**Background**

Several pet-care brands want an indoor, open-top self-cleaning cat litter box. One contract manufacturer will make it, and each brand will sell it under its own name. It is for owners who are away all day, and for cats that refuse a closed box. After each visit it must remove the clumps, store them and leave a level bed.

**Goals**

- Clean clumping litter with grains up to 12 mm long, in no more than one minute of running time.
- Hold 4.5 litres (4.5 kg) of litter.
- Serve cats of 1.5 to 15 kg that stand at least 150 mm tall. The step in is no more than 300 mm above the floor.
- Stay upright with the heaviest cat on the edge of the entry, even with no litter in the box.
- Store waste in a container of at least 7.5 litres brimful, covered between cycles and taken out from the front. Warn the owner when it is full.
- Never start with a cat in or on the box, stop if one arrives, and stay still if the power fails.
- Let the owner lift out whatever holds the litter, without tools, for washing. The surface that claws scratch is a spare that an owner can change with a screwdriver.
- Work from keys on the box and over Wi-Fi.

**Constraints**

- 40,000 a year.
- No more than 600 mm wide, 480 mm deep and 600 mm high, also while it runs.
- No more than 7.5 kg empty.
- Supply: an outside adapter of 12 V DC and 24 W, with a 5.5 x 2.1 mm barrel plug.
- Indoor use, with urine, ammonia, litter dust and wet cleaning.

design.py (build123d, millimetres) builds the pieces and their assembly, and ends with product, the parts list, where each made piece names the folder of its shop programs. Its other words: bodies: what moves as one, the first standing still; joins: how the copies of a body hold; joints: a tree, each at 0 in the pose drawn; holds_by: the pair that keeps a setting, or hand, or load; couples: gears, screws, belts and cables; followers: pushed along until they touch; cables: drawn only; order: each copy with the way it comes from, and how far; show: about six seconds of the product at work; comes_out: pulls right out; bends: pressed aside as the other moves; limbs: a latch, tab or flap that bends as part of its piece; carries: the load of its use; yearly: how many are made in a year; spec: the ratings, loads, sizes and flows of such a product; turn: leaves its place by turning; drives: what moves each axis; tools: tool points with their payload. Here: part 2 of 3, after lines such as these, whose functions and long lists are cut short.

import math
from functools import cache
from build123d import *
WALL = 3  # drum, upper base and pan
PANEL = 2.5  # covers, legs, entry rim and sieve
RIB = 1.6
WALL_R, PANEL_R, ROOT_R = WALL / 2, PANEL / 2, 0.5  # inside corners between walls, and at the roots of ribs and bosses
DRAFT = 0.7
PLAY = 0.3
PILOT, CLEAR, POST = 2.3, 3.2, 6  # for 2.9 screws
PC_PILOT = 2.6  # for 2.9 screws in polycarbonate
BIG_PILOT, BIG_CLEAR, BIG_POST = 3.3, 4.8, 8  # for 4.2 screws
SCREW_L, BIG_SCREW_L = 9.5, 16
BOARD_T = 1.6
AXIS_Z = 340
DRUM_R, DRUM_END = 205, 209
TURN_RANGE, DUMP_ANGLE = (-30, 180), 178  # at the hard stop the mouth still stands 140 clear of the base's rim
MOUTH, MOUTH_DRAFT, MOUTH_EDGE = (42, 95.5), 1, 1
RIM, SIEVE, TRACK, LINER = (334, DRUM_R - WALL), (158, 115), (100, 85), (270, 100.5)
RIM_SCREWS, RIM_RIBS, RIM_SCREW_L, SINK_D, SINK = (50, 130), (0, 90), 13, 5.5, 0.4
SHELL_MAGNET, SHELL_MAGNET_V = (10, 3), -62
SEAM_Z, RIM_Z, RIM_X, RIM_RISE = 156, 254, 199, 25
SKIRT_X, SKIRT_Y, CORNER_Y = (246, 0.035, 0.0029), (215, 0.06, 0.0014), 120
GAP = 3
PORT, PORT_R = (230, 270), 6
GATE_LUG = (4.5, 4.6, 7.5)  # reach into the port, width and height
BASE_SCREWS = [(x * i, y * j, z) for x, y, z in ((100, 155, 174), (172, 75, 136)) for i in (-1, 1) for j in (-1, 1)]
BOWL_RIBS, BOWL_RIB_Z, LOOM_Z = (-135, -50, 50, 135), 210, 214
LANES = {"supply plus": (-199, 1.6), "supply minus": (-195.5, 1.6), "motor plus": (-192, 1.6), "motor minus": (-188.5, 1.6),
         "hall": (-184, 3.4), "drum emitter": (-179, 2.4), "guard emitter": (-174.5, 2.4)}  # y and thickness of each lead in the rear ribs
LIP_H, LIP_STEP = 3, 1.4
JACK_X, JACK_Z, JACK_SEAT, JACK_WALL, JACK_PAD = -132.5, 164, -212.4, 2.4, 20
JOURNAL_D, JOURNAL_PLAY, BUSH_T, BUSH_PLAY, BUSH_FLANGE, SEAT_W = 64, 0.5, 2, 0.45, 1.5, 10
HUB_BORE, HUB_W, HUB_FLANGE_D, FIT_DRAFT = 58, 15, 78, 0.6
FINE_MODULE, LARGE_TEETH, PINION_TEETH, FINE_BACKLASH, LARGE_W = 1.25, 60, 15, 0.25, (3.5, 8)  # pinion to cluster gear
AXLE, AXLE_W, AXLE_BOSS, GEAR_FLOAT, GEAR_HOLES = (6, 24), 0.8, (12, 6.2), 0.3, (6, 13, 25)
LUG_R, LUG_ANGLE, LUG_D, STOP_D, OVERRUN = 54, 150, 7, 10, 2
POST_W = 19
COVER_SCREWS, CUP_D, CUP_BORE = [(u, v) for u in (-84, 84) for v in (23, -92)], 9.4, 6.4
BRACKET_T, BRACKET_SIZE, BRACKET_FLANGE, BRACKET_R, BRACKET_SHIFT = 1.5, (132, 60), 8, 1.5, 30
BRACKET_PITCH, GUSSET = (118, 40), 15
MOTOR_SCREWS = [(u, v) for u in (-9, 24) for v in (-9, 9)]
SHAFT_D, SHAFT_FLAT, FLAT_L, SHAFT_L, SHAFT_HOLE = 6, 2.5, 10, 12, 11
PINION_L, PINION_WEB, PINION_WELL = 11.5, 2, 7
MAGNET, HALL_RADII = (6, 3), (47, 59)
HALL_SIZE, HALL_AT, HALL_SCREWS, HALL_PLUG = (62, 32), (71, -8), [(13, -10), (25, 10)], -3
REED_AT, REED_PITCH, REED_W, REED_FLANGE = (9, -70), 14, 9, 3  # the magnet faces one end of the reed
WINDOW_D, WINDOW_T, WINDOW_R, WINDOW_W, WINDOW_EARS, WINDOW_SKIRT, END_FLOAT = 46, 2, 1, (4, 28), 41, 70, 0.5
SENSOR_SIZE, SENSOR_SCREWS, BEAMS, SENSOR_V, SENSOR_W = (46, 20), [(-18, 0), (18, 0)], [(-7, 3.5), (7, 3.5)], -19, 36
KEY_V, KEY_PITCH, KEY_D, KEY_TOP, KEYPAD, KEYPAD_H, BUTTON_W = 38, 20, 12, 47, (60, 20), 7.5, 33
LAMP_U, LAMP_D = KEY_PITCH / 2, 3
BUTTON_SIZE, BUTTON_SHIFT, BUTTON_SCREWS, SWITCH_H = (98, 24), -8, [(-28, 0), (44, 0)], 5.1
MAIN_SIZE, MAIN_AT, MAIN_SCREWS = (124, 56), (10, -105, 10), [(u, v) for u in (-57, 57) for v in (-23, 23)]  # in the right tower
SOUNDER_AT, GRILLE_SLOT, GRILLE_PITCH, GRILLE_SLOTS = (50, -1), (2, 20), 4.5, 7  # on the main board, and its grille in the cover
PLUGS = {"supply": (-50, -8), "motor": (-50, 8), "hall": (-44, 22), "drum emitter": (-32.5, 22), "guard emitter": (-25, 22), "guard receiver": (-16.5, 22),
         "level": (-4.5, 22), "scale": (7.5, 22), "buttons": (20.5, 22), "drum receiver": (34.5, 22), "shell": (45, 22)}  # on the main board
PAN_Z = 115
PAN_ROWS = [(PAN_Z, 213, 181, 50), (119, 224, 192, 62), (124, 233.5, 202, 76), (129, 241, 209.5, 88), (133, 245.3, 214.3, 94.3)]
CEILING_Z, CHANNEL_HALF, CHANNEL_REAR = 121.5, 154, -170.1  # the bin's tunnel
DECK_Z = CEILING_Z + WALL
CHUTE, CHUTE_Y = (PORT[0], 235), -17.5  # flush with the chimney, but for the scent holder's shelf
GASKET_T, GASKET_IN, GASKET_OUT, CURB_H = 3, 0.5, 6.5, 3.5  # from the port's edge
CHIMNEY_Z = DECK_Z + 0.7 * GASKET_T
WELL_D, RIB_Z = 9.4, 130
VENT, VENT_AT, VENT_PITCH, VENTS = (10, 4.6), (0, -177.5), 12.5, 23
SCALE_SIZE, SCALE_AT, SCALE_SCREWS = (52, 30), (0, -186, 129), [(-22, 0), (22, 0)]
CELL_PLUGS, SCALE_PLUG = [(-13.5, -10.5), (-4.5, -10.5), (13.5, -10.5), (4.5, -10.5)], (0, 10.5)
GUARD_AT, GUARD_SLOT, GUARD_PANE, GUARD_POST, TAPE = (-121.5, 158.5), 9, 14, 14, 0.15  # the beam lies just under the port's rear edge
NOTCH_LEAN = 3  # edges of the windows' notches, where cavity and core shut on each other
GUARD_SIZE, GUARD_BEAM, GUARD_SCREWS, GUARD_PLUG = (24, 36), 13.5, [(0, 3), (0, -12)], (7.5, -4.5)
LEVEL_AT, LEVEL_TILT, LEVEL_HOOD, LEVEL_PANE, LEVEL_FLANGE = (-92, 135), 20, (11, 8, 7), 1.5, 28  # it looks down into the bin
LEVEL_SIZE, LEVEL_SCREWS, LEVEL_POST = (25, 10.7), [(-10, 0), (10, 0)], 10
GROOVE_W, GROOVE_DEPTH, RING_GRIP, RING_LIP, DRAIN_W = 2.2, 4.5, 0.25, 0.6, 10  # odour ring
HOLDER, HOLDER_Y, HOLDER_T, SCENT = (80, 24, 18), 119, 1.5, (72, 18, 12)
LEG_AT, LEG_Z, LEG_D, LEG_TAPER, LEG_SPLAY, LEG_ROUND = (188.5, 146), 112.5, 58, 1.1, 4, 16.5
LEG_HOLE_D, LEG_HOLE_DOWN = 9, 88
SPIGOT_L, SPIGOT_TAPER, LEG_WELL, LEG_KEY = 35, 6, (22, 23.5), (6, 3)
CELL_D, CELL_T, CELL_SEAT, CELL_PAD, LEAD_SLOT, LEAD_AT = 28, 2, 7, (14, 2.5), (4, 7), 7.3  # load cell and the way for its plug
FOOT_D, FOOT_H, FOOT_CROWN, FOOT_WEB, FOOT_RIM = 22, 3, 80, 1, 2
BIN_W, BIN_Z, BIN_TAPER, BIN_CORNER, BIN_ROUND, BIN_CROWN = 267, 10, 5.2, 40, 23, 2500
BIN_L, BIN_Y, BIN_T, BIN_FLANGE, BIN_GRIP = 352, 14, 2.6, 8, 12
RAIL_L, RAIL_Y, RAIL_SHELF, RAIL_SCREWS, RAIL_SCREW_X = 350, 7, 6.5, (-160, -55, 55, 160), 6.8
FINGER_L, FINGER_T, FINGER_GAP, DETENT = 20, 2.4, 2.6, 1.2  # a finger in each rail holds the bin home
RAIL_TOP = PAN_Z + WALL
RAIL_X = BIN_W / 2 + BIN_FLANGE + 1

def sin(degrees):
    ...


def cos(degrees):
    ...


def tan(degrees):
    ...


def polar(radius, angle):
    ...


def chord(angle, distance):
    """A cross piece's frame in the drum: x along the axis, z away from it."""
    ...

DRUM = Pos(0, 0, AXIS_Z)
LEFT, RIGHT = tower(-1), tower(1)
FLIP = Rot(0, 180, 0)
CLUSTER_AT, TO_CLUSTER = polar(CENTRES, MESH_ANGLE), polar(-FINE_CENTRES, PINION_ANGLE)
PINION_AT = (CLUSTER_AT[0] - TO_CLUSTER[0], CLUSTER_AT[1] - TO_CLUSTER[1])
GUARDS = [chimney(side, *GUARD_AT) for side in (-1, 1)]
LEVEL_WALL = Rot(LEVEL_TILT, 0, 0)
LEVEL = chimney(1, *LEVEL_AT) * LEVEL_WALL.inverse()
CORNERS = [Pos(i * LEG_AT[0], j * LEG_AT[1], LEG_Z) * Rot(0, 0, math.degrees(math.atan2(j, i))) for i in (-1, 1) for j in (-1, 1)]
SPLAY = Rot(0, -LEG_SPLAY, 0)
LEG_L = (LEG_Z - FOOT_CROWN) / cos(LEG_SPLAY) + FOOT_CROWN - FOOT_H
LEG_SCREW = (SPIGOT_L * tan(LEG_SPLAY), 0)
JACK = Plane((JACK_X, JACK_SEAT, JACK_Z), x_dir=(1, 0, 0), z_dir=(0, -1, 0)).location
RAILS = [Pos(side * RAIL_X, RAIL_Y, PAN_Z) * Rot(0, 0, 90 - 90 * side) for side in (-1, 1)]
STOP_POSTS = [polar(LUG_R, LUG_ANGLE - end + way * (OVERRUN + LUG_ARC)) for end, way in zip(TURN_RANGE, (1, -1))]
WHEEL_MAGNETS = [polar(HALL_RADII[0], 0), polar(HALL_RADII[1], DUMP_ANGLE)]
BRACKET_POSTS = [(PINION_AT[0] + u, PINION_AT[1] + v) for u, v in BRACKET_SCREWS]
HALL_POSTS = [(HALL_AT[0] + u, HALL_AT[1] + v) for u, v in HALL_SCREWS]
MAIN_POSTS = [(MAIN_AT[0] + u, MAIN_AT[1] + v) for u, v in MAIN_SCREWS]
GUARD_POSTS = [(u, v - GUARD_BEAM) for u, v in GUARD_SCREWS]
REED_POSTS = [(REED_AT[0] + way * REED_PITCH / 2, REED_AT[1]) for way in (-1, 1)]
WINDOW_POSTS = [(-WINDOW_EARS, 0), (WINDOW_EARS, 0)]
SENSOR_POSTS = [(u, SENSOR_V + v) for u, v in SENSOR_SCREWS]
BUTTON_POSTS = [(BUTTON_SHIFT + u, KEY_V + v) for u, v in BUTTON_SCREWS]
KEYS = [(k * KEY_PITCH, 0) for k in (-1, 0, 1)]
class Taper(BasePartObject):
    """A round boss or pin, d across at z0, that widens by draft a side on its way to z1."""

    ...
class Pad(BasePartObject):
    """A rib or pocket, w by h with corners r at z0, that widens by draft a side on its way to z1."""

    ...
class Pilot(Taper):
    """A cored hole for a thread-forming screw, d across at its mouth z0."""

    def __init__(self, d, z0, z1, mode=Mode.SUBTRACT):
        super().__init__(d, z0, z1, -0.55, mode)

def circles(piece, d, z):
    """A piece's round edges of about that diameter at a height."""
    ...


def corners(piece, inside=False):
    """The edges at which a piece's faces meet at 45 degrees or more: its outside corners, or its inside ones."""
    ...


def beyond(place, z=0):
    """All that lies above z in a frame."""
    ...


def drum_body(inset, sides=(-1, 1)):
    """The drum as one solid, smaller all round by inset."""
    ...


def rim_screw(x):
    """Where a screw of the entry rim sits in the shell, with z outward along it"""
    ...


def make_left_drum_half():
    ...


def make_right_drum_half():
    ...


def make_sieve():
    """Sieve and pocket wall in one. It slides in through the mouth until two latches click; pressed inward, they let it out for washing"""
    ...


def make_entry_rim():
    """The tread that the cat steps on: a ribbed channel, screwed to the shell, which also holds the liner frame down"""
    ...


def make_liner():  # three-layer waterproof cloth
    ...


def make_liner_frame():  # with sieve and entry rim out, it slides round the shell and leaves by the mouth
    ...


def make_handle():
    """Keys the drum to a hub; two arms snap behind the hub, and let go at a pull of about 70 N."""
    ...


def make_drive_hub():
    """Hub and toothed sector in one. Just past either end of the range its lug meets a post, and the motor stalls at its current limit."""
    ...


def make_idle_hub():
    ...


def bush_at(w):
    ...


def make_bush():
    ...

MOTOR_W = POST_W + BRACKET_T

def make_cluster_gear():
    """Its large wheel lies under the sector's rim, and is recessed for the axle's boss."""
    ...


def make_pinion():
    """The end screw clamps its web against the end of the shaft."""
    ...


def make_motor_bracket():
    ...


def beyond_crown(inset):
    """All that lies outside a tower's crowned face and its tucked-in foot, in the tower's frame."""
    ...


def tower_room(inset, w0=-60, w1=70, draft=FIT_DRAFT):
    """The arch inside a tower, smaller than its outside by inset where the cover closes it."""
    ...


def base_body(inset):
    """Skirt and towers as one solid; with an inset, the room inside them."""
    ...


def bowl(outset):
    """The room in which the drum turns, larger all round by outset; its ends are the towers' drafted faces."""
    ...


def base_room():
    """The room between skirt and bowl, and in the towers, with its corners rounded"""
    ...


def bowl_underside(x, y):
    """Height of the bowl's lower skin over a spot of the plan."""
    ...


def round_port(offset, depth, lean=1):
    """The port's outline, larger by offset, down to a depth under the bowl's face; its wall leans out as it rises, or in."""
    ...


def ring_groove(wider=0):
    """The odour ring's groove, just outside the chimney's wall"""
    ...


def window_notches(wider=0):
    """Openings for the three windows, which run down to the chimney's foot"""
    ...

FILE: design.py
def make_upper_base():
    trough = round_port(WALL + GROOVE_W + RIB, GROOVE_DEPTH + RIB)  # under the groove
    with BuildPart() as room:
        add(base_room())
        with BuildPart(mode=Mode.SUBTRACT):  # ribs between skirt and bowl; the leads are pushed into slots in the rear ones
            with Locations(*[(x, way * (SKIRT_Y[0] - 25)) for x in BOWL_RIBS for way in (-1, 1)]):
                Pad(1.2, 70, BOWL_RIB_Z, RIM_Z, draft=0.55)
            for y, d in LANES.values():
                with Locations((0, y)):
                    Pad(2 * RIM_X, d, LOOM_Z + 2, BOWL_RIB_Z - 1, mode=Mode.SUBTRACT)
        add(trough, mode=Mode.SUBTRACT)
        Pad(PORT[0] + 2 * WALL, PORT[1] + 2 * WALL, CHIMNEY_Z, RIM_Z - 40, PORT_R + WALL, mode=Mode.SUBTRACT)
    with BuildPart() as cradle:  # the part of bowl and chimney that hangs below the seam
        add(bowl(WALL))
        add(trough)
        Pad(PORT[0] + 2 * WALL, PORT[1] + 2 * WALL, CHIMNEY_Z, RIM_Z - 40, PORT_R + WALL)
        add(beyond(Pos(), SEAM_Z), mode=Mode.SUBTRACT)
    with BuildPart() as base:
        add(base_body(0))
        add(room.part, mode=Mode.SUBTRACT)
        add(cradle.part)
        with BuildPart(mode=Mode.SUBTRACT):  # rebate for the pan's lip
            Pad(2 * (SKIRT_X[0] - LIP_STEP), 2 * (SKIRT_Y[0] - LIP_STEP), SEAM_Z, SEAM_Z + LIP_H + PLAY, SKIRT_Y[0] - CORNER_Y - LIP_STEP, -3)
            Pad(2 * SKIRT_X[0] - 16, 2 * SKIRT_Y[0] - 16, SEAM_Z - 1, SEAM_Z + 5, SKIRT_Y[0] - CORNER_Y - 8, 0, mode=Mode.SUBTRACT)
            with Locations((JACK_X, -SKIRT_Y[0])):
                Pad(JACK_PAD, 30, SEAM_Z - 1, SEAM_Z + 5, mode=Mode.SUBTRACT)
        with BuildPart():  # flat for the socket's nut
            with Locations((JACK_X, JACK_SEAT + JACK_WALL - 5.1)):
                Pad(JACK_PAD - 2, 10, SEAM_Z, SEAM_Z + 26, draft=0.5)
            add(base_body(WALL / 2), mode=Mode.INTERSECT)
        with BuildPart():  # bosses, bearing seats and posts
            for x, y, z in BASE_SCREWS:
                with Locations((x, y)):
                    Taper(BIG_POST, z, z + 40, 0.5)
            with Locations(LEFT, RIGHT):
                Taper(bush_at(SEAT_W) + BUSH_PLAY + 2 * WALL, SEAT_W, -6)
                with Locations(*COVER_SCREWS):
                    Taper(POST, POST_W, -6)
            with Locations(LEFT):
                with Locations(*BRACKET_POSTS, *HALL_POSTS):
                    Taper(POST, POST_W, -6)
                with Locations(*STOP_POSTS):
                    Taper(STOP_D, SEAT_W - 0.5, -6)
                with Locations(CLUSTER_AT):
                    Taper(*AXLE_BOSS, -6)
                with Locations((PINION_AT[0] + BRACKET_SHIFT, PINION_AT[1])):  # ribs that carry the tooth force from the bracket's posts
                    with GridLocations(BRACKET_PITCH[0], 1, 2, 1):
                        Pad(1.4, BRACKET_PITCH[1], POST_W - 1, -6, draft=0.55)
                    with GridLocations(BRACKET_PITCH[0] + GUSSET, BRACKET_PITCH[1], 2, 2):
                        Pad(GUSSET, 1.4, POST_W - 1.5, -6, draft=0.55)
            for spots, w in ((REED_POSTS, REED_W), (MAIN_POSTS, MAIN_AT[2])):
                with Locations(RIGHT), Locations(*spots):
                    Taper(POST, w, -6)
        add(bowl(0), mode=Mode.SUBTRACT)
        roots = corners(base, inside=True).filter_by(lambda e: e.is_closed)  # of bearing seats, bosses and posts
        stops = [roots.sort_by_distance((LEFT * Pos(u, v, WALL)).position)[0] for u, v in STOP_POSTS]
        fillet(roots.filter_by(lambda e: e.length > JOURNAL_D) + stops, WALL_R)
        fillet(corners(base, inside=True).filter_by(lambda e: e.is_closed), ROOT_R)
        add(ring_groove(), mode=Mode.SUBTRACT)
        with BuildPart(mode=Mode.SUBTRACT):
            Pad(*PORT, DECK_Z - 2, RIM_Z - 40, PORT_R)
            add(window_notches())
            for x, y, z in BASE_SCREWS:
                with Locations((x, y)):
                    Pilot(BIG_PILOT, z, bowl_underside(x, y) - 1, Mode.ADD)
            with Locations(LEFT, RIGHT):
                Taper(bush_at(-2) + BUSH_PLAY, -2, SEAT_W + 1, FIT_DRAFT)
                Taper(bush_at(SEAT_W) + 3, SEAT_W + 1, SEAT_W - 1, -45)
                with Locations((0, bush_at(SEAT_W) / 2 + 1)):
                    Pad(8, 2.4, SEAT_W - 4.5, SEAT_W + 1)
                with Locations(*COVER_SCREWS):
                    Pilot(PILOT, POST_W, WALL, Mode.ADD)
            with Locations(LEFT):
                with Locations(*BRACKET_POSTS, *HALL_POSTS):
                    Pilot(PILOT, POST_W, WALL, Mode.ADD)
                with Locations(*STOP_POSTS):
                    Taper(STOP_D / 2, WALL, SEAT_W)
                with Locations(CLUSTER_AT):
                    Taper(AXLE[0] + 0.05, AXLE_W, SEAT_W, 0)
                    Taper(AXLE[0], AXLE_BOSS[1] - 0.5, AXLE_BOSS[1] + 0.5, 45)
            for spots, w in ((REED_POSTS, REED_W), (MAIN_POSTS, MAIN_AT[2])):
                with Locations(RIGHT), Locations(*spots):
                    Pilot(PILOT, w, 1.2, Mode.ADD)
            with Locations(JACK):  # the socket's flange lies flush
                Taper(10.3, 0, 5, 0)
                Taper(8.2, -JACK_WALL - 1, 0, 0)
        for side in (-1, 1):  # lugs in the port carry the gates, clear of the gasket, and slope so that they shed dirt
            for z, reach in ((CHIMNEY_Z, GATE_LUG[0]), (CHIMNEY_Z + GATE_LUG[2], 0.3)):
                with BuildSketch(Plane.XY.offset(z)), Locations((side * (PORT[0] / 2 + 0.5 - reach / 2), 0)):
                    Rectangle(reach + 1, GATE_LUG[1] - 2 * (z - CHIMNEY_Z) * tan(2))
            loft()
    return base.part


def cover(keys):
    """A tower's outer panel, with a rim that enters the arch."""
    posts = [(WINDOW_POSTS, WINDOW_W[1]), (SENSOR_POSTS, SENSOR_W), *([(BUTTON_POSTS, BUTTON_W)] if keys else [])]
    with BuildPart() as hollow:
        add(tower_room(PANEL + PLAY + 1.8, draft=-FIT_DRAFT))
        for spots, w in posts:
            with Locations(*spots):
                Taper(POST - 0.5, w, 60, mode=Mode.SUBTRACT)
        with Locations(*COVER_SCREWS):
            Taper(CUP_D, POST_W, 60, mode=Mode.SUBTRACT)
        if keys:
            with BuildPart(mode=Mode.SUBTRACT), Locations((0, KEY_V)):  # frame that holds the keypad on its board
                Pad(*KEYPAD, BUTTON_W + KEYPAD_H, 60, 4)
                Pad(KEYPAD[0] - 3, KEYPAD[1] - 3, BUTTON_W, 60, 2.5, -DRAFT, mode=Mode.SUBTRACT)
        add(beyond_crown(PANEL), mode=Mode.SUBTRACT)
    with BuildPart() as panel:
        add(tower_room(PANEL + PLAY, 0))
        add(beyond_crown(7), mode=Mode.INTERSECT)
        for spots, w in posts:
            with Locations(*spots):
                Taper(POST - 0.5, w, 60)
        with Locations(*COVER_SCREWS):
            Taper(CUP_D, POST_W, 60)
        add(beyond_crown(0), mode=Mode.SUBTRACT)
        add(hollow.part, mode=Mode.SUBTRACT)
        with Locations(*COVER_SCREWS):  # screw wells
            Taper(CUP_BORE, POST_W + PANEL, 60, mode=Mode.SUBTRACT)
            Taper(CLEAR, POST_W - 1, 30, 0, mode=Mode.SUBTRACT)
        for spots, w in posts:
            with Locations(*spots):
                Pilot(PILOT, w, max(w, SENSOR_W - 1) + SCREW_L - 0.7)
        if keys:
            for spots, d in ((KEYS, KEY_D), ([(LAMP_U, 0)], LAMP_D)):
                with Locations((0, KEY_V)), Locations(*spots):
                    Taper(d + 0.8, BUTTON_W + KEYPAD_H + 1, 60, 0, mode=Mode.SUBTRACT)
            with Locations(MAIN_AT[:2]), Locations(SOUNDER_AT), GridLocations(GRILLE_PITCH, 1, GRILLE_SLOTS, 1):
                Pad(*GRILLE_SLOT, SENSOR_W, 60, 0.9, 0, mode=Mode.SUBTRACT)
    return panel.part


def make_drive_cover():
    return cover(False)


def make_button_cover():
    return cover(True)


def make_keypad():  # clean, level and stop
    top = KEY_TOP - BUTTON_W
    with BuildPart() as keypad:
        Pad(*KEYPAD, KEYPAD_H, 0, 4, 0)
        with Locations(*KEYS):
            Taper(KEY_D, top, KEYPAD_H)
        fillet(keypad.edges().group_by(Axis.Z)[-1], 1)
        with Locations((LAMP_U, 0)):  # light guide
            Taper(LAMP_D, top - 0.6, KEYPAD_H)
        Pad(KEYPAD[0] - 3, KEYPAD[1] - 3, 0, KEYPAD_H - 0.8, 2.5, 0, mode=Mode.SUBTRACT)
        with Locations(*KEYS):  # plungers over the switches
            Taper(4, SWITCH_H + 0.2, KEYPAD_H)
    return keypad.part


def make_hub_window():  # passes infrared; its skirt backs the hub against the handle's push, and keeps grit from the gears
    floor, flange = WINDOW_W
    with BuildPart() as window:
        Taper(WINDOW_D, floor, flange - 1, 1)
        fillet(window.edges().group_by(Axis.Z)[0], WINDOW_R + WINDOW_T)
        with BuildSketch(Plane.XY.offset(flange - WINDOW_T)):
            Circle(WINDOW_SKIRT / 2 + WINDOW_R + 0.5)
            SlotCenterToCenter(2 * WINDOW_EARS, 14)
            with Locations(*WINDOW_POSTS):
                Circle(CLEAR / 2, mode=Mode.SUBTRACT)
        extrude(amount=WINDOW_T)
        with BuildPart():
            Taper(WINDOW_SKIRT, HUB_W + END_FLOAT, flange - 1)
            Taper(WINDOW_SKIRT - 3, HUB_W + END_FLOAT, flange - 1, -DRAFT, mode=Mode.SUBTRACT)
        fillet([edge for d in (WINDOW_D, WINDOW_SKIRT - 3, WINDOW_SKIRT) for edge in circles(window, d, flange - WINDOW_T)], WINDOW_R)
        with BuildPart(mode=Mode.SUBTRACT) as room:
            Taper(WINDOW_D - 2 * WINDOW_T, floor + WINDOW_T, flange + 1, 1)
            fillet(room.edges().group_by(Axis.Z)[0], WINDOW_R)
        fillet(circles(window, WINDOW_D - 2 * WINDOW_T, flange), WINDOW_R + WINDOW_T)
    return window.part


def make_port_window():  # closes a notch in the chimney, and carries a board of the trap guard
    height = GUARD_AT[1] - CHIMNEY_Z
    with BuildPart() as window:
        with BuildSketch():
            Circle(GUARD_PANE / 2)
            Trapezoid(GUARD_PANE + 2 * height * tan(NOTCH_LEAN), height, 90 - NOTCH_LEAN, align=(Align.CENTER, Align.MAX))
        extrude(amount=WINDOW_T)
        with Locations(*GUARD_POSTS):
            Taper(POST, GUARD_POST, 1)
            Pilot(PC_PILOT, GUARD_POST, WINDOW_T)
    return window.part


def make_level_window():  # a hood that slopes toward the bin, so that it sheds dirt
    width, height, depth = LEVEL_HOOD
    with BuildPart() as window:
        Pad(LEVEL_FLANGE, 2 * (LEVEL_AT[1] - CHIMNEY_Z) * cos(LEVEL_TILT), -10, 10, 2, 0)
        split(bisect_by=Plane(LEVEL_WALL).offset(WINDOW_T), keep=Keep.BOTTOM)
        Pad(width + 2 * WINDOW_T, height + 2 * LEVEL_PANE, depth + LEVEL_PANE, -10, 2)
        with Locations(*LEVEL_SCREWS):
            Taper(POST, LEVEL_POST, -10)
            Pilot(PC_PILOT, LEVEL_POST, 1.3)
        Pad(width, height, depth, -10, 1, mode=Mode.SUBTRACT)
        split(bisect_by=Plane(LEVEL_WALL))
    return window.part


def make_chimney_gasket():  # closed-cell foam, squeezed by three tenths; it keeps wet and ammonia out of the base
    with BuildPart() as gasket:
        with BuildSketch():
            for offset, mode in ((GASKET_OUT, Mode.ADD), (GASKET_IN, Mode.SUBTRACT)):
                RectangleRounded(PORT[0] + 2 * offset, PORT[1] + 2 * offset, PORT_R + offset, mode=mode)
        extrude(amount=GASKET_T)
    return gasket.part


def make_odour_ring():
    """Its foot is squeezed by a seventh in the groove; a thin lip wipes the drum"""
    with BuildPart() as ring:
        add(ring_groove(RING_GRIP))
        add(DRUM * drum_body(-GAP - 1), mode=Mode.SUBTRACT)
        with BuildPart():
            for offset, mode in ((WALL + (GROOVE_W + RING_LIP) / 2, Mode.ADD), (WALL + (GROOVE_W - RING_LIP) / 2, Mode.SUBTRACT)):
                Pad(PORT[0] + 2 * offset, PORT[1] + 2 * offset, DECK_Z - 2, RIM_Z - 40, PORT_R + offset, 0, mode)
            add(DRUM * drum_body(-GAP - 2), mode=Mode.INTERSECT)
            add(DRUM * drum_body(0.3), mode=Mode.SUBTRACT)
            Pad(2 * DRUM_END, DRAIN_W, DECK_Z, RIM_Z, mode=Mode.SUBTRACT)  # gaps at its lowest places drain the bowl into the port
    return ring.part


# ---------------------------------------------------------------- pan, legs and bin
@cache
def pan_body(inset):
    """The pan as a full solid, with leg spigots, the bin's tunnel and screw wells; with an inset, the room inside it."""
    rows = [*PAN_ROWS, (SEAM_Z, SKIRT_X[0], SKIRT_Y[0], SKIRT_Y[0] - CORNER_Y)]
    slopes = [0, *[math.degrees(math.atan2(b[0] - a[0], b[1] - a[1])) for a, b in zip(rows, rows[1:])], 90]
    moved = []
    for (z, hx, hy, r), below, above in zip(rows, slopes, slopes[1:]):
        way, far = (below + above) / 2, inset / cos((above - below) / 2)
        moved.append((z + far * cos(way), hx - far * sin(way), hy - far * sin(way), r - far * sin(way)))
    if inset:
        moved[-1] = (SEAM_Z + LIP_H + 1, *moved[-1][1:])
    with BuildPart() as body:
        for part in (moved[:-1], moved[-2:]):
            for z, hx, hy, r in part:
                with BuildSketch(Plane.XY.offset(z)):
                    RectangleRounded(2 * hx, 2 * hy, r)
            loft()
        if inset == WALL:  # behind the crease
            fillet(body.edges().filter_by(lambda e: abs((e @ 0).Z - moved[-2][0]) + abs((e @ 1).Z - moved[-2][0]) < 0.01), WALL_R)
        with Locations(*CORNERS):
            Taper(LEG_D + 0.6 - 1.4 * inset, inset, 11, 20)
            Taper(LEG_D - 2 * PANEL - 0.5 - 1.7 * inset, 0, inset - SPIGOT_L, -SPIGOT_TAPER)
            Taper(LEG_D - 2 * PANEL - 0.5 - 1.7 * inset, 0, 5, SPIGOT_TAPER)
        fillet(body.edges().filter_by(GeomType.CIRCLE).group_by(Axis.Z)[0], PANEL_R + PANEL * (1 - inset / WALL))
        with BuildPart(mode=Mode.SUBTRACT) as tunnel:
            with Locations((0, CHANNEL_REAR + 220)):
                Pad(2 * (CHANNEL_HALF + inset), 440 + 2 * inset, CEILING_Z + inset, PAN_Z - 1, 3 + inset, 2)
            fillet(tunnel.edges().group_by(Axis.Z)[-1], WALL_R + inset)
            if inset == WALL:  # its walls run out into the floor
                Pad(2 * (CHANNEL_HALF + 2 * WALL), 600, PAN_Z + WALL, PAN_Z - 2, draft=0)
                fillet(corners(tunnel, inside=True), WALL_R)
        for x, y, z in BASE_SCREWS:
            with Locations((x, y)):
                Taper(WELL_D + 1.3 * inset, z - WALL + inset, PAN_Z - 1, mode=Mode.SUBTRACT)
        if inset == WALL:  # round the wells and the legs' collars
            fillet(corners(body).filter_by(lambda e: e.is_closed and LEG_Z < e.center().Z <= DECK_Z), PANEL_R)
    return body.part


def make_lower_pan():
    hx, hy, r = SKIRT_X[0], SKIRT_Y[0], SKIRT_Y[0] - CORNER_Y
    rail_posts = [rail * Pos(RAIL_SCREW_X, y, -PAN_Z) for rail in RAILS for y in RAIL_SCREWS]
    board_posts = [(SCALE_AT[0] + u, SCALE_AT[1] + v) for u, v in SCALE_SCREWS]
    with BuildPart() as inside:  # ribs, bosses and fences
        with Locations(*CORNERS):
            with Locations(LEG_SCREW):
                Taper(BIG_POST, BIG_SCREW_L - SPIGOT_L, 1 - SPIGOT_L)
                with Locations(*[Rot(0, 0, a) * Pos(18, 0, 0) for a in (45, 135, 225, 315)]):
                    Pad(30, 1.2, BIG_SCREW_L - SPIGOT_L - 2, 1 - SPIGOT_L)
        for side in (-1, 1):
            with Locations((side * LEG_AT[0], 0)):
                Pad(RIB, 2 * LEG_AT[1] - LEG_D, RIB_Z, PAN_Z + 1)
            with Locations(*[(side * (hx + CHANNEL_HALF) / 2, y) for y in (-105, -30, 30, 105)]):
                Pad(hx - CHANNEL_HALF + 1, RIB, DECK_Z - 0.5, PAN_Z + 1)
        with BuildPart():  # curb round the gasket
            inner, outer = GASKET_OUT + PLAY, GASKET_OUT + PLAY + RIB
            Pad(PORT[0] + 2 * outer, PORT[1] + 2 * outer, DECK_Z + CURB_H, DECK_Z - 1, PORT_R + outer)
            Pad(PORT[0] + 2 * inner, PORT[1] + 2 * inner, DECK_Z - 2, DECK_Z + CURB_H + 1, PORT_R + inner, mode=Mode.SUBTRACT)
        with Locations((0, 170)):
            Pad(2 * RAIL_X - 20, RIB, RIB_Z + 4, DECK_Z - 1)
        with Locations((0, HOLDER_Y)):
            with BuildPart():
                with Locations((0, HOLDER_Y)):
                    Pad(HOLDER[0] + 2 * RIB, HOLDER[1] + 2 * RIB, DECK_Z + 3, DECK_Z - 1, 4 + RIB)
                    Pad(*HOLDER[:2], DECK_Z - 2, DECK_Z + 4, 4, mode=Mode.SUBTRACT)
        with Locations(*rail_posts):
            Taper(POST, CEILING_Z + 10, CEILING_Z + 1)
        with Locations(*board_posts):
            Taper(POST, SCALE_AT[2], PAN_Z + 3)
    with BuildPart() as room:
        add(pan_body(WALL))
        add(inside.part, mode=Mode.SUBTRACT)
        roots = corners(room).filter_by_position(Axis.Z, LEG_Z - SPIGOT_L, RIB_Z).filter_by_position(Axis.Y, CHANNEL_REAR, BIN_L / 2)
        fillet(roots.filter_by(lambda e: max(abs(e.center().X), abs(e.center().Y)) > RAIL_X + 3), ROOT_R)  # all but the curbs, which gasket and scent holder lie against
    with BuildPart() as pan:
        add(pan_body(0))
        with BuildPart():  # lip that enters the skirt
            Pad(2 * (hx - LIP_STEP - 0.2), 2 * (hy - LIP_STEP - 0.2), SEAM_Z, SEAM_Z + LIP_H, r - LIP_STEP - 0.2, -3)
            with Locations((JACK_X, -hy)):
                Pad(JACK_PAD + 2, 30, SEAM_Z - 1, SEAM_Z + 5, mode=Mode.SUBTRACT)
        for x, y, z in BASE_SCREWS:
            with Locations((x, y)):
                Taper(WELL_D + 1.3 * WALL, z, SEAM_Z - 25)
                Taper(WELL_D, z - WALL, PAN_Z - 1, mode=Mode.SUBTRACT)
        add(room.part, mode=Mode.SUBTRACT)
        with Locations(*CORNERS), Locations((PANEL / 2 - LEG_D / 2 + 0.5, 0)):  # key that clocks the leg
            Pad(PANEL + 0.6, LEG_KEY[0] - 2 * PLAY, PLAY - LEG_KEY[1], 1)
        with BuildPart(mode=Mode.SUBTRACT):
            with Locations((0, CHUTE_Y)):
                Pad(*CHUTE, CEILING_Z - 1, DECK_Z + 1, PORT_R, 0)
            with Locations(VENT_AT), GridLocations(VENT_PITCH, 1, VENTS, 1):  # the base breathes and drains here
                Pad(*VENT, PAN_Z - 1, DECK_Z, 1.2, 0)
            with Locations((0, HOLDER_Y)):  # room for the scent holder's gate mark
                Taper(8, DECK_Z - 0.7, DECK_Z + 1)
            with Locations(*[(x, y) for x, y, _ in BASE_SCREWS]):
                Taper(BIG_CLEAR, PAN_Z, SEAM_Z + 30, 0)
            with Locations(*CORNERS), Locations(LEG_SCREW):
                Pilot(BIG_PILOT, -SPIGOT_L, BIG_SCREW_L - SPIGOT_L - 1.8, Mode.ADD)
                with Locations((-LEAD_AT, 0)):  # for the load cell's plug
                    Pad(*LEAD_SLOT, -SPIGOT_L - 1, WALL + 0.5 - SPIGOT_L, 1.5, 0)
            with Locations(*rail_posts):
                Pilot(PILOT, CEILING_Z, CEILING_Z + 8.3, Mode.ADD)
            with Locations(*board_posts):
                Pilot(PILOT, SCALE_AT[2], SCALE_AT[2] - SCREW_L, Mode.ADD)
    return pan.part


@cache
def leg_body(inset):
    """The leg as a full solid with its screw well and the load cell's seat, up its own axis; with an inset, the room inside it."""
    level = SPLAY.inverse()
    with BuildPart() as body:
        Taper(LEG_D - 2 * inset, 0, inset - LEG_L, -LEG_TAPER)
        fillet(body.edges().group_by(Axis.Z)[0], LEG_ROUND - inset - (1.5 if inset else 0))
        Taper(LEG_D - 2 * inset, 0, 5, LEG_TAPER)
        with BuildPart(mode=Mode.SUBTRACT) as well:
            Taper(LEG_WELL[1] + 2 * inset, -LEG_L, 0, -math.degrees(math.atan((LEG_WELL[1] - LEG_WELL[0]) / 2 / (LEG_L - SPIGOT_L))))
            add(beyond(level, -SPIGOT_L - WALL + inset * WALL / PANEL), mode=Mode.SUBTRACT)
            fillet(well.faces().sort_by(Axis.Z)[-1].edges(), PANEL_R + inset)
            Taper(CELL_D + PLAY + 2 * inset, CELL_SEAT + inset - LEG_L, -LEG_L - 1)
        if inset == PANEL:  # round the cell's seat
            fillet(corners(body).filter_by_position(Axis.Z, -LEG_L, -SPIGOT_L) + corners(body, inside=True), PANEL_R - 0.15)
    return body.part


def make_leg():
    with BuildPart() as leg:
        add(leg_body(0))
        add(beyond(SPLAY.inverse()), mode=Mode.SUBTRACT)
        add(leg_body(PANEL), mode=Mode.SUBTRACT)
        Taper(BIG_CLEAR, -SPIGOT_L - 8, -SPIGOT_L + 5, 0, mode=Mode.SUBTRACT)
        with Locations((-LEAD_AT, 0)):  # for the load cell's plug
            Pad(*LEAD_SLOT, -SPIGOT_L - 8, -SPIGOT_L + 5, 1.5, 0, mode=Mode.SUBTRACT)
        with Locations((-LEG_D / 2, 0, LEG_D / 2 * tan(LEG_SPLAY))):
            Pad(10, LEG_KEY[0], -LEG_KEY[1], 2, mode=Mode.SUBTRACT)
        with Locations(Pos(0, 0, -LEG_HOLE_DOWN) * Rot(0, -90, 0)):  # vents the hollow leg
            Taper(LEG_HOLE_D, 18, LEG_D, 0, mode=Mode.SUBTRACT)
    return leg.part


def make_foot():
    """The sole hangs on a thin web, so that it bears on the load cell's pad alone; the rim grips the leg and keeps the cell on its seat."""
    rim, top, pad = CELL_D / 2 + 0.45, CELL_SEAT - CELL_T, CELL_SEAT - CELL_T - CELL_PAD[1]
    with BuildPart() as foot:
        with BuildSketch(Plane.XZ):
            with BuildLine():
                rise = FOOT_CROWN - math.sqrt(FOOT_CROWN**2 - FOOT_D**2 / 4)
                sole = RadiusArc((0, -FOOT_H), (FOOT_D / 2, rise - FOOT_H), -FOOT_CROWN)
                Polyline(sole @ 1, (rim, FOOT_WEB / 2), (rim - 0.05, top - 0.6), (rim - 0.6, top), (rim - FOOT_RIM, top), (rim - FOOT_RIM - 0.1, FOOT_WEB / 2),
                         (FOOT_D / 2 - 0.5, rise + FOOT_WEB - FOOT_H), (CELL_PAD[0] / 2 + 1, rise + FOOT_WEB - FOOT_H), (CELL_PAD[0] / 2, pad), (0, pad), sole @ 0)
            make_face()
        revolve(axis=Axis.Z)
    return foot.part


BIN_H = RAIL_TOP - BIN_Z


@cache
def bin_body(inset):
    """The bin below its flange as a full solid, with two raised beads along its floor; with an inset, the room inside it."""
    top = BIN_H + (5 if inset else 1)
    grow = (top - BIN_H) * tan(BIN_TAPER) - inset
    with BuildPart() as body:
        Pad(BIN_W + 2 * grow, BIN_L + 2 * grow, top, -1, BIN_CORNER + grow, -BIN_TAPER)
        with Locations((0, 0, BIN_CROWN)):
            Cylinder(BIN_CROWN - inset, 2 * BIN_L, rotation=(90, 0, 0), mode=Mode.INTERSECT)
        fillet(body.faces().sort_by(Axis.Z)[0].edges(), BIN_ROUND - inset)
        with Locations((-50, 0), (50, 0)):
            Pad(14 + inset, 220 + inset, 3 + inset, -1, 6 + inset / 2, 30, mode=Mode.SUBTRACT)
        beads = body.edges(Select.LAST).filter_by(lambda e: abs(abs(e.center().X) - 50) < 15 and abs(e.center().Y) < 120)
        fillet(beads.filter_by(lambda e: (e.center().Z < 2.5 + inset) == bool(inset)), BIN_T / 2)
    return body.part


def make_waste_bin():
    with BuildPart() as tub:
        add(bin_body(0))
        with Locations((0, BIN_GRIP / 2)):  # flange for the rails and the bag
            Pad(BIN_W + 2 * BIN_FLANGE, BIN_L + 2 * BIN_FLANGE + BIN_GRIP, BIN_H, BIN_H + BIN_T, 20, 0)
        fillet(tub.edges(Select.NEW), BIN_T / 2)
        with Locations((0, BIN_L / 2 + BIN_FLANGE + BIN_GRIP - 2)):  # pull
            Pad(120, 2, BIN_H - 14, BIN_H + 1, 0.8)
        fillet(tub.edges(Select.NEW), ROOT_R)
        add(bin_body(BIN_T), mode=Mode.SUBTRACT)
        fillet(tub.faces().sort_by(Axis.Z)[-1].inner_wires()[0].edges(), 1.5 * BIN_T)
        with BuildSketch(Plane.XY.offset(BIN_H)):  # notches for the rails' fingers
            with Locations((0, RAIL_Y - BIN_Y)), GridLocations(BIN_W + 2 * BIN_FLANGE, 1, 2, 1):
                RegularPolygon(DETENT + PLAY, 4)
        extrude(amount=BIN_T, mode=Mode.SUBTRACT)
    return tub.part


def make_bin_rail():
    top = CEILING_Z - PAN_Z
    with BuildPart() as rail:
        with BuildSketch(Plane.XZ):
            Polygon((-RAIL_SHELF, 0), (PANEL, 0), (PANEL + 0.1, top - PANEL), (10, top - PANEL), (10, top), (0.1, top), (0, WALL), (-RAIL_SHELF, WALL), align=None)
        extrude(amount=RAIL_L / 2, both=True)
        ends = rail.edges().filter_by(Axis.X).filter_by(lambda e: abs(e.center().Z - WALL) < 0.01 and e.center().X < 0)
        chamfer(ends, 1.5)
        with Locations(*[(RAIL_SCREW_X, y) for y in RAIL_SCREWS]):
            Taper(CLEAR, 0, top, 0, mode=Mode.SUBTRACT)
        with Locations((FINGER_T / 2, FINGER_L / 2 - 3)):  # the finger is cut free of shelf and flange
            Pad(FINGER_T + 2 * FINGER_GAP, FINGER_L + 6, -1, top + 1, 1, 0, mode=Mode.SUBTRACT)
        with BuildSketch(Plane.XY.offset(WALL)):
            nose = RAIL_X - BIN_W / 2 - BIN_FLANGE + DETENT
            Polygon((FINGER_T, -4), (FINGER_T, FINGER_L + 1), (0.1, FINGER_L + 1), (0.1, nose + 0.1), (0.3 - nose, 0.3), (0.3 - nose, -0.3), (0.1, -nose - 0.1), (0.1, -4), align=None)
        extrude(amount=top - WALL - 0.5)
    return rail.part


def make_scent_holder():
    length, width, height = HOLDER
    with BuildPart() as holder:
        Pad(length - PLAY, width - PLAY, 0, height, 4)
        Pad(length - PLAY - 2 * HOLDER_T, width - PLAY - 2 * HOLDER_T, HOLDER_T, height + 1, 4 - HOLDER_T, mode=Mode.SUBTRACT)
        with GridLocations(8, 1, 8, 1):
            Pad(3, width + 4, 6, height + 1, draft=2, mode=Mode.SUBTRACT)
    return holder.part


# ---------------------------------------------------------------- boards
BOARD_CORNER = 2


def board(size, holes):
    with BuildPart() as bare:
        with BuildSketch():
            RectangleRounded(*size, BOARD_CORNER)
            with Locations(*holes):
                Circle(CLEAR / 2, mode=Mode.SUBTRACT)
        extrude(amount=BOARD_T)
    return bare.part


def make_main_board():
    return board(MAIN_SIZE, MAIN_SCREWS)


def make_button_board():
    return board(BUTTON_SIZE, BUTTON_SCREWS)


def make_hall_board():
    return board(HALL_SIZE, HALL_SCREWS)


def make_emitter_board():
    return board(SENSOR_SIZE, SENSOR_SCREWS)


def make_receiver_board():
    return board(SENSOR_SIZE, SENSOR_SCREWS)


def make_guard_emitter_board():
    return board(GUARD_SIZE, GUARD_SCREWS)


def make_guard_receiver_board():
    return board(GUARD_SIZE, GUARD_SCREWS)


def make_scale_board():
    return board(SCALE_SIZE, SCALE_SCREWS)


def make_gearmotor():
    with BuildPart() as motor:
        with Locations((8, 0)):
            Pad(46, 32, 1.5, 23, 3, 0)
        with Locations(*MOTOR_SCREWS):
            Taper(7, 0, 1.5, 0)
            Taper(3, 0, 7, 0, mode=Mode.SUBTRACT)
        Taper(SHAFT_HOLE - 0.4, -1, 1.5, 0)
        Taper(SHAFT_D + 0.05, -1, 20, 0, mode=Mode.SUBTRACT)
        with Locations(Pos(31, 0, 12.25) * Rot(0, 90, 0)):
            Taper(24.4, 0, 31, 0)
            Taper(6.4, 31, 33, 0)
            with Locations((0, -8.5), (0, 8.5)):
                Pad(2, 0.5, 31, 35, draft=0)
    return motor.part


def make_gearmotor_shaft():
    with BuildPart() as shaft:
        Taper(SHAFT_D, -SHAFT_L, 20, 0)
        with Locations((SHAFT_FLAT + 1, 0)):
            Pad(2, SHAFT_D, -SHAFT_L, FLAT_L - SHAFT_L, draft=0, mode=Mode.SUBTRACT)
        Taper(3, -SHAFT_L, 8 - SHAFT_L, 0, mode=Mode.SUBTRACT)
    return shaft.part


def make_gear_axle():
    with BuildPart() as axle:
        Taper(AXLE[0], 0, AXLE[1], 0)
        chamfer(axle.edges().filter_by(GeomType.CIRCLE), 0.6)
    return axle.part


def make_load_cell():
    with BuildPart() as cell:
        Taper(CELL_D, 0, -CELL_T, 0)
        Taper(CELL_PAD[0], -CELL_T, -CELL_T - CELL_PAD[1], 0)
    return cell.part


def make_level_sensor():
    with BuildPart() as sensor:
        add(board(LEVEL_SIZE, LEVEL_SCREWS))
        Pad(4.4, 2.4, 0, -1, draft=0)
        Pad(9, 4, BOARD_T, BOARD_T + 5, draft=0)
    return sensor.part


def make_reed_switch():
    with BuildPart() as reed:
        Pad(23, 8, 0, REED_FLANGE, 1, 0)
        with Locations((0, 7)):
            Pad(23, 6, 0, 6, 1, 0)
        with Locations((-REED_PITCH / 2, 0), (REED_PITCH / 2, 0)):
            Taper(CLEAR, 0, REED_FLANGE, 0, mode=Mode.SUBTRACT)
    return reed.part

def make_socket():
    with BuildPart() as socket:
        Taper(10, 0, 2, 0)
        Taper(8, 0, -8, 0)
        Taper(6.5, -8, -13, 0)
        Taper(5.6, 2, -8, 0, mode=Mode.SUBTRACT)
        Taper(2, -8, 0, 0)
    return socket.part


def make_socket_nut():
    with BuildPart() as nut:
        with BuildSketch():
            RegularPolygon(13 / 2, 6, major_radius=False)
            Circle(4, mode=Mode.SUBTRACT)
        extrude(amount=4)
    return nut.part


def pan_head_screw(d, length, head_d, head_h, point):
    with BuildPart() as screw:
        with BuildSketch(Plane.XZ):
            Polygon((0, -length), (d / 2 - point / 2, -length), (d / 2, point - length), (d / 2, 0), (head_d / 2, 0), (head_d / 2, head_h / 2), (head_d / 3, head_h), (0, head_h), align=None)
        revolve(axis=Axis.Z)
        with PolarLocations(0, 2, angular_range=180):
            Pad(0.3 * head_d, 0.12 * head_d, head_h / 2, head_h, draft=5, mode=Mode.SUBTRACT)
    return screw.part


def make_screw():
    return pan_head_screw(2.9, SCREW_L, 5.5, 2.4, 2.3)


def make_big_screw():
    return pan_head_screw(4.2, BIG_SCREW_L, 8, 3.5, 3.4)


def make_motor_screw():
    return pan_head_screw(3, 6, 5.6, 2.4, 0.5)


def make_drum_screw():
    with BuildPart() as screw:
        with BuildSketch(Plane.XZ):
            Polygon((0, -RIM_SCREW_L), (0.3, -RIM_SCREW_L), (1.45, 2.3 - RIM_SCREW_L), (1.45, 1.45 - SINK_D / 2), (SINK_D / 2, 0), (0, 0), align=None)
        revolve(axis=Axis.Z)
        with PolarLocations(0, 2, angular_range=180):
            Pad(1.7, 0.7, -1.2, 0, draft=5, mode=Mode.SUBTRACT)
    return screw.part


def magnet(d, height):
    with BuildPart() as disc:
        Taper(d, 0, height, 0)
        chamfer(disc.edges().filter_by(GeomType.CIRCLE), 0.15)
    return disc.part


def make_wheel_magnet():
    return magnet(*MAGNET)


def make_shell_magnet():
    return magnet(*SHELL_MAGNET)


def make_scent_block():
    with BuildPart() as block:
        Pad(*SCENT[:2], 0, SCENT[2], 3, 0)
    return block.part


# ---------------------------------------------------------------- assembly
MOTOR = LEFT * Pos(*PINION_AT, MOTOR_W)
MAIN = RIGHT * Pos(*MAIN_AT)
HUB_BOARDS = [end * Pos(0, SENSOR_V, SENSOR_W) * FLIP for end in (LEFT, RIGHT)]
GUARD_BOARDS = [place * Pos(0, -GUARD_BEAM, GUARD_POST + BOARD_T) * FLIP for place in GUARDS]
LEG_ENDS = [corner * SPLAY * Pos(0, 0, -LEG_L) for corner in CORNERS]

if __name__ == "__main__":
    screw, big_screw, motor_screw, drum_screw = make_screw(), make_big_screw(), make_motor_screw(), make_drum_screw()
    leg, foot, load_cell, rail, bush, handle = make_leg(), make_foot(), make_load_cell(), make_bin_rail(), make_bush(), make_handle()
    hub_window, port_window, wheel_magnet = make_hub_window(), make_port_window(), make_wheel_magnet()
    assembly = Compound(children=[
        Location() * make_upper_base(),  # Upper base-1
        Location() * make_lower_pan(),  # Lower pan-1
        Pos(0, 0, DECK_Z) * make_chimney_gasket(),  # Chimney gasket-1
        LEFT * make_drive_cover(),  # Drive cover-1
        RIGHT * make_button_cover(),  # Button cover-1
        *[corner * SPLAY * leg for corner in CORNERS],  # Leg
        *[place * Pos(0, 0, CELL_SEAT) * load_cell for place in LEG_ENDS],  # Load cell
        *[place * foot for place in LEG_ENDS],  # Foot
        *[place * rail for place in RAILS],  # Bin rail
        Pos(0, BIN_Y, BIN_Z) * make_waste_bin(),  # Waste bin-1
        Location() * make_odour_ring(),  # Odour ring-1
        Pos(0, HOLDER_Y, DECK_Z) * make_scent_holder(),  # Scent holder-1
        Pos(0, HOLDER_Y, DECK_Z + HOLDER_T) * make_scent_block(),  # Scent block-1
        DRUM * make_left_drum_half(),  # Left drum half-1
        DRUM * make_right_drum_half(),  # Right drum half-1
        DRUM * chord(*RIM) * make_entry_rim(),  # Entry rim-1
        DRUM * chord(*SIEVE) * make_sieve(),  # Sieve-1
        DRUM * chord(*LINER) * make_liner(),  # Liner-1
        DRUM * chord(*LINER) * make_liner_frame(),  # Liner frame-1
        RIGHT * Pos(0, SHELL_MAGNET_V, -GAP - SHELL_MAGNET[1] - 0.2) * make_shell_magnet(),  # Shell magnet-1
        *[end * handle for end in (LEFT, RIGHT)],  # Handle
        *[end * bush for end in (LEFT, RIGHT)],  # Bush
        LEFT * make_drive_hub(),  # Drive hub-1
        RIGHT * make_idle_hub(),  # Idle hub-1
        *[LEFT * Pos(u, v, HUB_W - MAGNET[1]) * wheel_magnet for u, v in WHEEL_MAGNETS],  # Wheel magnet
        LEFT * Pos(*CLUSTER_AT, AXLE_W) * make_gear_axle(),  # Gear axle-1
        LEFT * Pos(*CLUSTER_AT, LARGE_W[0]) * make_cluster_gear(),  # Cluster gear-1
        LEFT * Pos(*PINION_AT, LARGE_W[0]) * make_pinion(),  # Pinion-1
        LEFT * Pos(*PINION_AT, POST_W) * make_motor_bracket(),  # Motor bracket-1
        MOTOR * make_gearmotor(),  # Gearmotor-1
        MOTOR * make_gearmotor_shaft(),  # Gearmotor shaft-1
        MAIN * make_main_board(),  # Main board-1
        Pos(*SCALE_AT) * make_scale_board(),  # Scale board-1
        LEFT * Pos(*HALL_AT, POST_W) * make_hall_board(),  # Hall board-1
        RIGHT * Pos(BUTTON_SHIFT, KEY_V, BUTTON_W - BOARD_T) * make_button_board(),  # Button board-1
        RIGHT * Pos(0, KEY_V, BUTTON_W) * make_keypad(),  # Keypad-1
        HUB_BOARDS[0] * make_emitter_board(),  # Emitter board-1
        HUB_BOARDS[1] * make_receiver_board(),  # Receiver board-1
        GUARD_BOARDS[0] * make_guard_emitter_board(),  # Guard emitter board-1
        GUARD_BOARDS[1] * make_guard_receiver_board(),  # Guard receiver board-1
        LEVEL * Pos(0, 0, LEVEL_POST) * make_level_sensor(),  # Level sensor-1
        *[end * hub_window for end in (LEFT, RIGHT)],  # Hub window
        *[place * port_window for place in GUARDS],  # Port window
        LEVEL * make_level_window(),  # Level window-1
        RIGHT * Pos(*REED_AT, REED_W) * make_reed_switch(),  # Shell switch-1
        JACK * make_socket(),  # Power socket-1
        JACK * Pos(0, 0, -JACK_WALL - 4) * make_socket_nut(),  # Socket nut-1
        *[Pos(x, y, z - WALL) * FLIP * big_screw for x, y, z in BASE_SCREWS],  # Pan screw
        *[corner * Pos(*LEG_SCREW, -SPIGOT_L - WALL) * FLIP * big_screw for corner in CORNERS],  # Leg screw
        *[place * Pos(RAIL_SCREW_X, y, CEILING_Z - PANEL - PAN_Z) * FLIP * screw for place in RAILS for y in RAIL_SCREWS],  # Rail screw
        *[DRUM * rim_screw(side * x) * drum_screw for side in (-1, 1) for x in RIM_SCREWS],  # Drum screw
        *[end * Pos(u, v, POST_W + PANEL) * screw for end in (LEFT, RIGHT) for u, v in COVER_SCREWS],  # Cover screw
        *[LEFT * Pos(u, v, MOTOR_W) * screw for u, v in BRACKET_POSTS],  # Bracket screw
        *[end * Pos(u, v, WINDOW_W[1] - WINDOW_T) * FLIP * screw for end in (LEFT, RIGHT) for u, v in WINDOW_POSTS],  # Window screw
        *[end * Pos(u, v, SENSOR_W - BOARD_T) * FLIP * screw for end in (LEFT, RIGHT) for u, v in SENSOR_POSTS],  # Hub sensor screw
        *[place * Pos(u, v, GUARD_POST + BOARD_T) * screw for place in GUARDS for u, v in GUARD_POSTS],  # Port sensor screw
        *[LEVEL * Pos(u, v, LEVEL_POST + BOARD_T) * screw for u, v in LEVEL_SCREWS],  # Level sensor screw
        *[MAIN * Pos(u, v, BOARD_T) * screw for u, v in MAIN_SCREWS],  # Main board screw
        *[Pos(*SCALE_AT) * Pos(u, v, BOARD_T) * screw for u, v in SCALE_SCREWS],  # Scale board screw
        *[LEFT * Pos(u, v, POST_W + BOARD_T) * screw for u, v in HALL_POSTS],  # Hall board screw
        *[RIGHT * Pos(u, v, BUTTON_W - BOARD_T) * FLIP * screw for u, v in BUTTON_POSTS],  # Button board screw
        *[RIGHT * Pos(u, v, REED_W + REED_FLANGE) * screw for u, v in REED_POSTS],  # Switch screw
        *[MOTOR * Pos(u, v, -BRACKET_T) * FLIP * motor_screw for u, v in MOTOR_SCREWS],  # Motor screw
        MOTOR * Pos(0, 0, -SHAFT_L - PINION_WEB) * FLIP * motor_screw,  # Pinion screw-1
    ])


# ---------------------------------------------------------------- product
def copies(name, first, last):
    return [f"{name}-{k}" for k in range(first, last + 1)]


def put(names, way, travel=30):
    return {"put": [names] if isinstance(names, str) else names, "from": list(way), "travel": travel}


def made(name, material, finish, **more):
    return {name: {"folder": name.lower().replace(" ", "_"), "material": material, "finish": finish, **more}}


def spot(place, *at):
    return tuple((place * Pos(*at)).position)


def normal(place, way=1):
    return tuple(way * Plane(place).z_dir)


def cable(d, finish, *stations):
    return {"d": d, "finish": finish, "through": [["frame", list(at), list(way)] for at, way in stations]}


def back(stations):
    """The same way, from its other end."""
    return [(at, tuple(-v for v in way)) for at, way in reversed(stations)]


def corner_of(side, lane):
    """From the outer rib at the rear, round the bowl's shoulder, to the foot of a tower."""
    y, out = LANES[lane][0], LANES["guard emitter"][0] - LANES[lane][0]
    return [((side * (BOWL_RIBS[-1] + 4), y, LOOM_Z), (side, 0, 0)), ((side * (188 + 0.6 * out), -158 - 0.65 * out, LOOM_Z), (side, 1, 0)),
            ((side * (211 + 0.7 * out), -120, LOOM_Z), (side * 0.35, 1, 0))]


def across(lane):
    """From the left tower's foot to the right one's."""
    return [*back(corner_of(-1, lane)), *corner_of(1, lane)]


def into_plug(name, way, rise=22, shift=0):
    """Over the main board along a way, and down into one of its plugs."""
    (u, v), bend = PLUGS[name], rise - 6
    return [(spot(MAIN, u - bend * way[1], v + shift - bend * way[2], rise), way), (spot(MAIN, u, v + shift, 6), TO_LEFT)]


def from_below(name, k):
    """Up the right side of the base, into the tower behind the main board's rear edge, and along its top."""
    return [((218, -68 - 5 * k, 178), (0.2, 0, 1)), ((220, -62 - 5 * k, 240), UP), ((237, -48, 274 + 6 * k), (0.6, 1, 0.2)), *into_plug(name, (0, 0.7, -0.7), 22 + 4 * k)]


def cell_lead(k):
    """Up the leg's well, through the spigot's floor, and along the pan to the scale board."""
    corner, side, (u, v) = CORNERS[k], math.copysign(1, CORNERS[k].position.X), CELL_PLUGS[k]
    x, y, z, front = SCALE_AT[0] + u, SCALE_AT[1] + v, SCALE_AT[2], k % 2
    leg = [(spot(LEG_ENDS[k], -LEAD_AT, 0, CELL_SEAT), normal(LEG_ENDS[k])), (spot(corner * SPLAY, -LEAD_AT, 0, -SPIGOT_L - 1), UP), (spot(corner, -10, 0, -10), UP)]
    along = [((side * 197, 112, 138), REAR), ((side * 197, -100, 138), REAR), ((side * 180, -172, 143), (-side, -1, 0))] if front else [((side * 163, -160, 138), (-side, -1, 0))]
    return [*leg, *along, ((side * 112, y + 4 - 3 * front, 142 + 4 * front), (-side, 0, 0)), ((x + side * 9, y, z + 12 + 4 * front), (-side, 0, 0)), ((x, y, z + 4), DOWN)]


def guard_plug(k):
    return spot(GUARD_BOARDS[k], *GUARD_PLUG, -3), normal(GUARDS[k])


def hub_plug(k):
    return spot(HUB_BOARDS[k], 0, 2 - SENSOR_SIZE[1] / 2, -2.5), DOWN


UP, DOWN, FRONT, REAR, TO_LEFT, TO_RIGHT = (0, 0, 1), (0, 0, -1), (0, 1, 0), (0, -1, 0), (-1, 0, 0), (1, 0, 0)
WHITE, GREY, DARK, INFRARED = "#f2f2f0 plastic", "#8b8d90 plastic", "#48484a plastic", "#2a1418 plastic"
GEARMOTOR = "DC worm gear motor 370, 12 V 6 W, 30 rpm, 0.5 N m rated, self-locking gearbox that holds 2.5 N m, 6 mm D shaft with M3 end thread, with suppression capacitors and lead"
SCREW_NAMES = ["Rail", "Cover", "Bracket", "Window", "Hub sensor", "Port sensor", "Level sensor", "Main board", "Scale board", "Hall board", "Button board", "Switch"]
BOARD_NAMES = ["Main", "Button", "Hall", "Scale", "Emitter", "Receiver", "Guard emitter", "Guard receiver"]
POLES = [(-1, "plus", "red plastic"), (1, "minus", "black plastic")]
OUT_OF_MOUTH = [0, *polar(300, MOUTH[0])]

product = {
    "name": "Open-top self-cleaning cat litter box robot",
    "yearly": 40000,
    "pieces": {
        **made("Upper base", "ABS", WHITE),
        **made("Lower pan", "ABS", DARK),
        **made("Drive cover", "ABS", WHITE),
        **made("Button cover", "ABS", WHITE),
        **made("Leg", "ABS", DARK),
        **made("Foot", "rubber", "black rubber"),
        **made("Bin rail", "ABS", DARK),
        **made("Waste bin", "ABS", DARK),
        **made("Odour ring", "silicone", "grey rubber"),
        **made("Scent holder", "PP", GREY),
        **made("Left drum half", "ABS", WHITE),
        **made("Right drum half", "ABS", WHITE),
        **made("Entry rim", "ABS", GREY),
        **made("Sieve", "ABS", GREY),
        **made("Liner", "fabric", "dark grey fabric"),
        **made("Liner frame", "ABS", GREY),
        **made("Handle", "acetal (POM)", GREY),
        **made("Bush", "acetal (POM)", "white plastic"),
        **made("Drive hub", "PA6-GF30", "black plastic"),
        **made("Idle hub", "PA6-GF30", "black plastic"),
        **made("Cluster gear", "sintered steel", "steel"),
        **made("Pinion", "sintered steel", "steel"),
        **made("Motor bracket", "galvanised steel DX51D", "zinc steel"),
        **made("Keypad", "silicone", "light grey rubber"),
        **made("Hub window", "PC", INFRARED),
        **made("Port window", "PC", INFRARED),
        **made("Level window", "PC", INFRARED),
        **{f"{name} board": made(f"{name} board", "FR4", "green")[f"{name} board"] for name in BOARD_NAMES},
        "Gearmotor": {"bought": GEARMOTOR, "material": "steel", "finish": "zinc steel", "grams": 155,
                      "threads": [{"male": False, "d": 3, "pitch": 0.5, "from": [u, v, 0], "to": [u, v, 7]} for u, v in MOTOR_SCREWS]},
        "Gearmotor shaft": {"bought": GEARMOTOR, "material": "steel", "finish": "steel", "grams": 6,
                            "threads": [{"male": False, "d": 3, "pitch": 0.5, "from": [0, 0, -SHAFT_L], "to": [0, 0, 8 - SHAFT_L]}]},
        "Chimney gasket": {"bought": "self-adhesive closed-cell EPDM foam strip 6 x 3, 1 m", "material": "foam", "finish": "black foam", "grams": 3},
        "Gear axle": {"bought": "ISO2338 6x24"},
        "Load cell": {"bought": "full-bridge load cell for scales, 20 kg, 1 kohm, 28 round, with four-wire lead and JST SH plug", "material": "steel", "finish": "zinc steel", "grams": 12},
        "Level sensor": {"bought": "time-of-flight distance sensor module VL53L0X, 3.3 V, 25 x 10.7", "material": "FR4", "finish": "#3a2a6a plastic", "grams": 1.5},
        "Shell switch": {"bought": "reed switch sensor, flange mount 23 x 14 x 6, normally open, 0.5 A", "material": "PBT-GF30", "finish": "black plastic", "grams": 3},
        "Power socket": {"bought": "JACK 5.5x2.1", "finish": "black plastic"},
        "Socket nut": {"bought": "ISO4035 M8x1"},
        "Wheel magnet": {"bought": "MAGNET 6x3"},
        "Shell magnet": {"bought": "MAGNET 10x3"},
        "Scent block": {"bought": "scented wax block 72 x 18 x 12", "material": "wax", "finish": "#9cc7e0 plastic", "grams": 14},
        "Pan screw": {"bought": "TAPPING 4.2x16"},
        "Leg screw": {"bought": "TAPPING 4.2x16"},
        **{f"{name} screw": {"bought": "TAPPING 2.9x9.5"} for name in SCREW_NAMES},
        "Drum screw": {"bought": "countersunk tapping screw ISO 7050 ST2.9 x 13, stainless A2", "material": "stainless steel 304", "finish": "stainless steel", "grams": 0.5,
                       "threads": [{"male": True, "d": 2.9, "pitch": -1.1, "from": [0, 0, -2], "to": [0, 0, -RIM_SCREW_L]}]},
        "Motor screw": {"bought": "ISO7045 M3x6, with thread-locking patch"},
        "Pinion screw": {"bought": "ISO7045 M3x6, with thread-locking patch"},
    },
    "bodies": {
        "frame": ["Upper base-1", "Lower pan-1"],
        "drum": ["Left drum half-1", "Right drum half-1", "Entry rim-1", "Sieve-1", "Liner-1", "Liner frame-1", "Shell magnet-1", *copies("Drum screw", 1, 4),
                 "Handle-1", "Handle-2", "Drive hub-1", "Idle hub-1", "Wheel magnet-1", "Wheel magnet-2"],
        "cluster": ["Cluster gear-1"],
        "pinion": ["Pinion-1", "Gearmotor shaft-1", "Pinion screw-1"],
        "bin": ["Waste bin-1"],
    },
    "joins": [
        ["Left drum half-1", "Right drum half-1", "glue"],  # the lap is solvent-bonded, since the floor pulls on it under a cat
        ["Handle-1", "Drive hub-1", "snap"], ["Handle-2", "Idle hub-1", "snap"],
        ["Sieve-1", "Left drum half-1", "snap"], ["Sieve-1", "Right drum half-1", "snap"],
        ["Wheel magnet-1", "Drive hub-1", "glue"], ["Wheel magnet-2", "Drive hub-1", "glue"], ["Shell magnet-1", "Right drum half-1", "glue"],
        *[[f"Foot-{k}", f"Leg-{k}", "press"] for k in range(1, 5)],
        ["Odour ring-1", "Upper base-1", "press"],
        *[[window, "Upper base-1", "glue"] for window in ("Port window-1", "Port window-2", "Level window-1")],  # bonded and sealed round their notches
        ["Chimney gasket-1", "Lower pan-1", "glue"],  # self-adhesive
        ["Liner-1", "Liner frame-1", "glue"],  # the hem is bonded to the frame, and both change as one spare
        ["Scent holder-1", "Lower pan-1", "rests"], ["Scent block-1", "Scent holder-1", "rests"],
    ],
    "joints": [
        {"name": "drum", "type": "hinge", "on": "frame", "moves": "drum", "at": [0, 0, AXIS_Z], "axis": [1, 0, 0], "range": list(TURN_RANGE)},
        {"name": "cluster", "type": "hinge", "on": "frame", "moves": "cluster", "at": spot(LEFT, *CLUSTER_AT, SEAT_W), "axis": [1, 0, 0]},
        {"name": "pinion", "type": "hinge", "on": "frame", "moves": "pinion", "at": spot(MOTOR, 0, 0, 0), "axis": [1, 0, 0]},
        {"name": "bin", "type": "slide", "on": "frame", "moves": "bin", "at": [0, BIN_Y, RAIL_TOP], "axis": [0, 1, 0], "range": [0, 370], "comes_out": True,
         "holds_by": ["finger 2", "Waste bin-1"]},
    ],
    "limbs": [{"name": f"finger {k}", "of": f"Bin rail-{k}", "box": [[0.5 - FINGER_GAP, -5, WALL - 0.1], [FINGER_T + 0.5, FINGER_L - 0.5, 2 * WALL + 0.1]],
               "at": spot(rail, FINGER_T / 2, FINGER_L - 0.5, 1.5 * WALL), "axis": [0, 0, 1], "range": [0, 5]} for k, rail in enumerate(RAILS, 1)],
    "followers": [{"joint": f"finger {k}", "between": [f"finger {k}", "Waste bin-1"], "toward": -1} for k in (1, 2)],
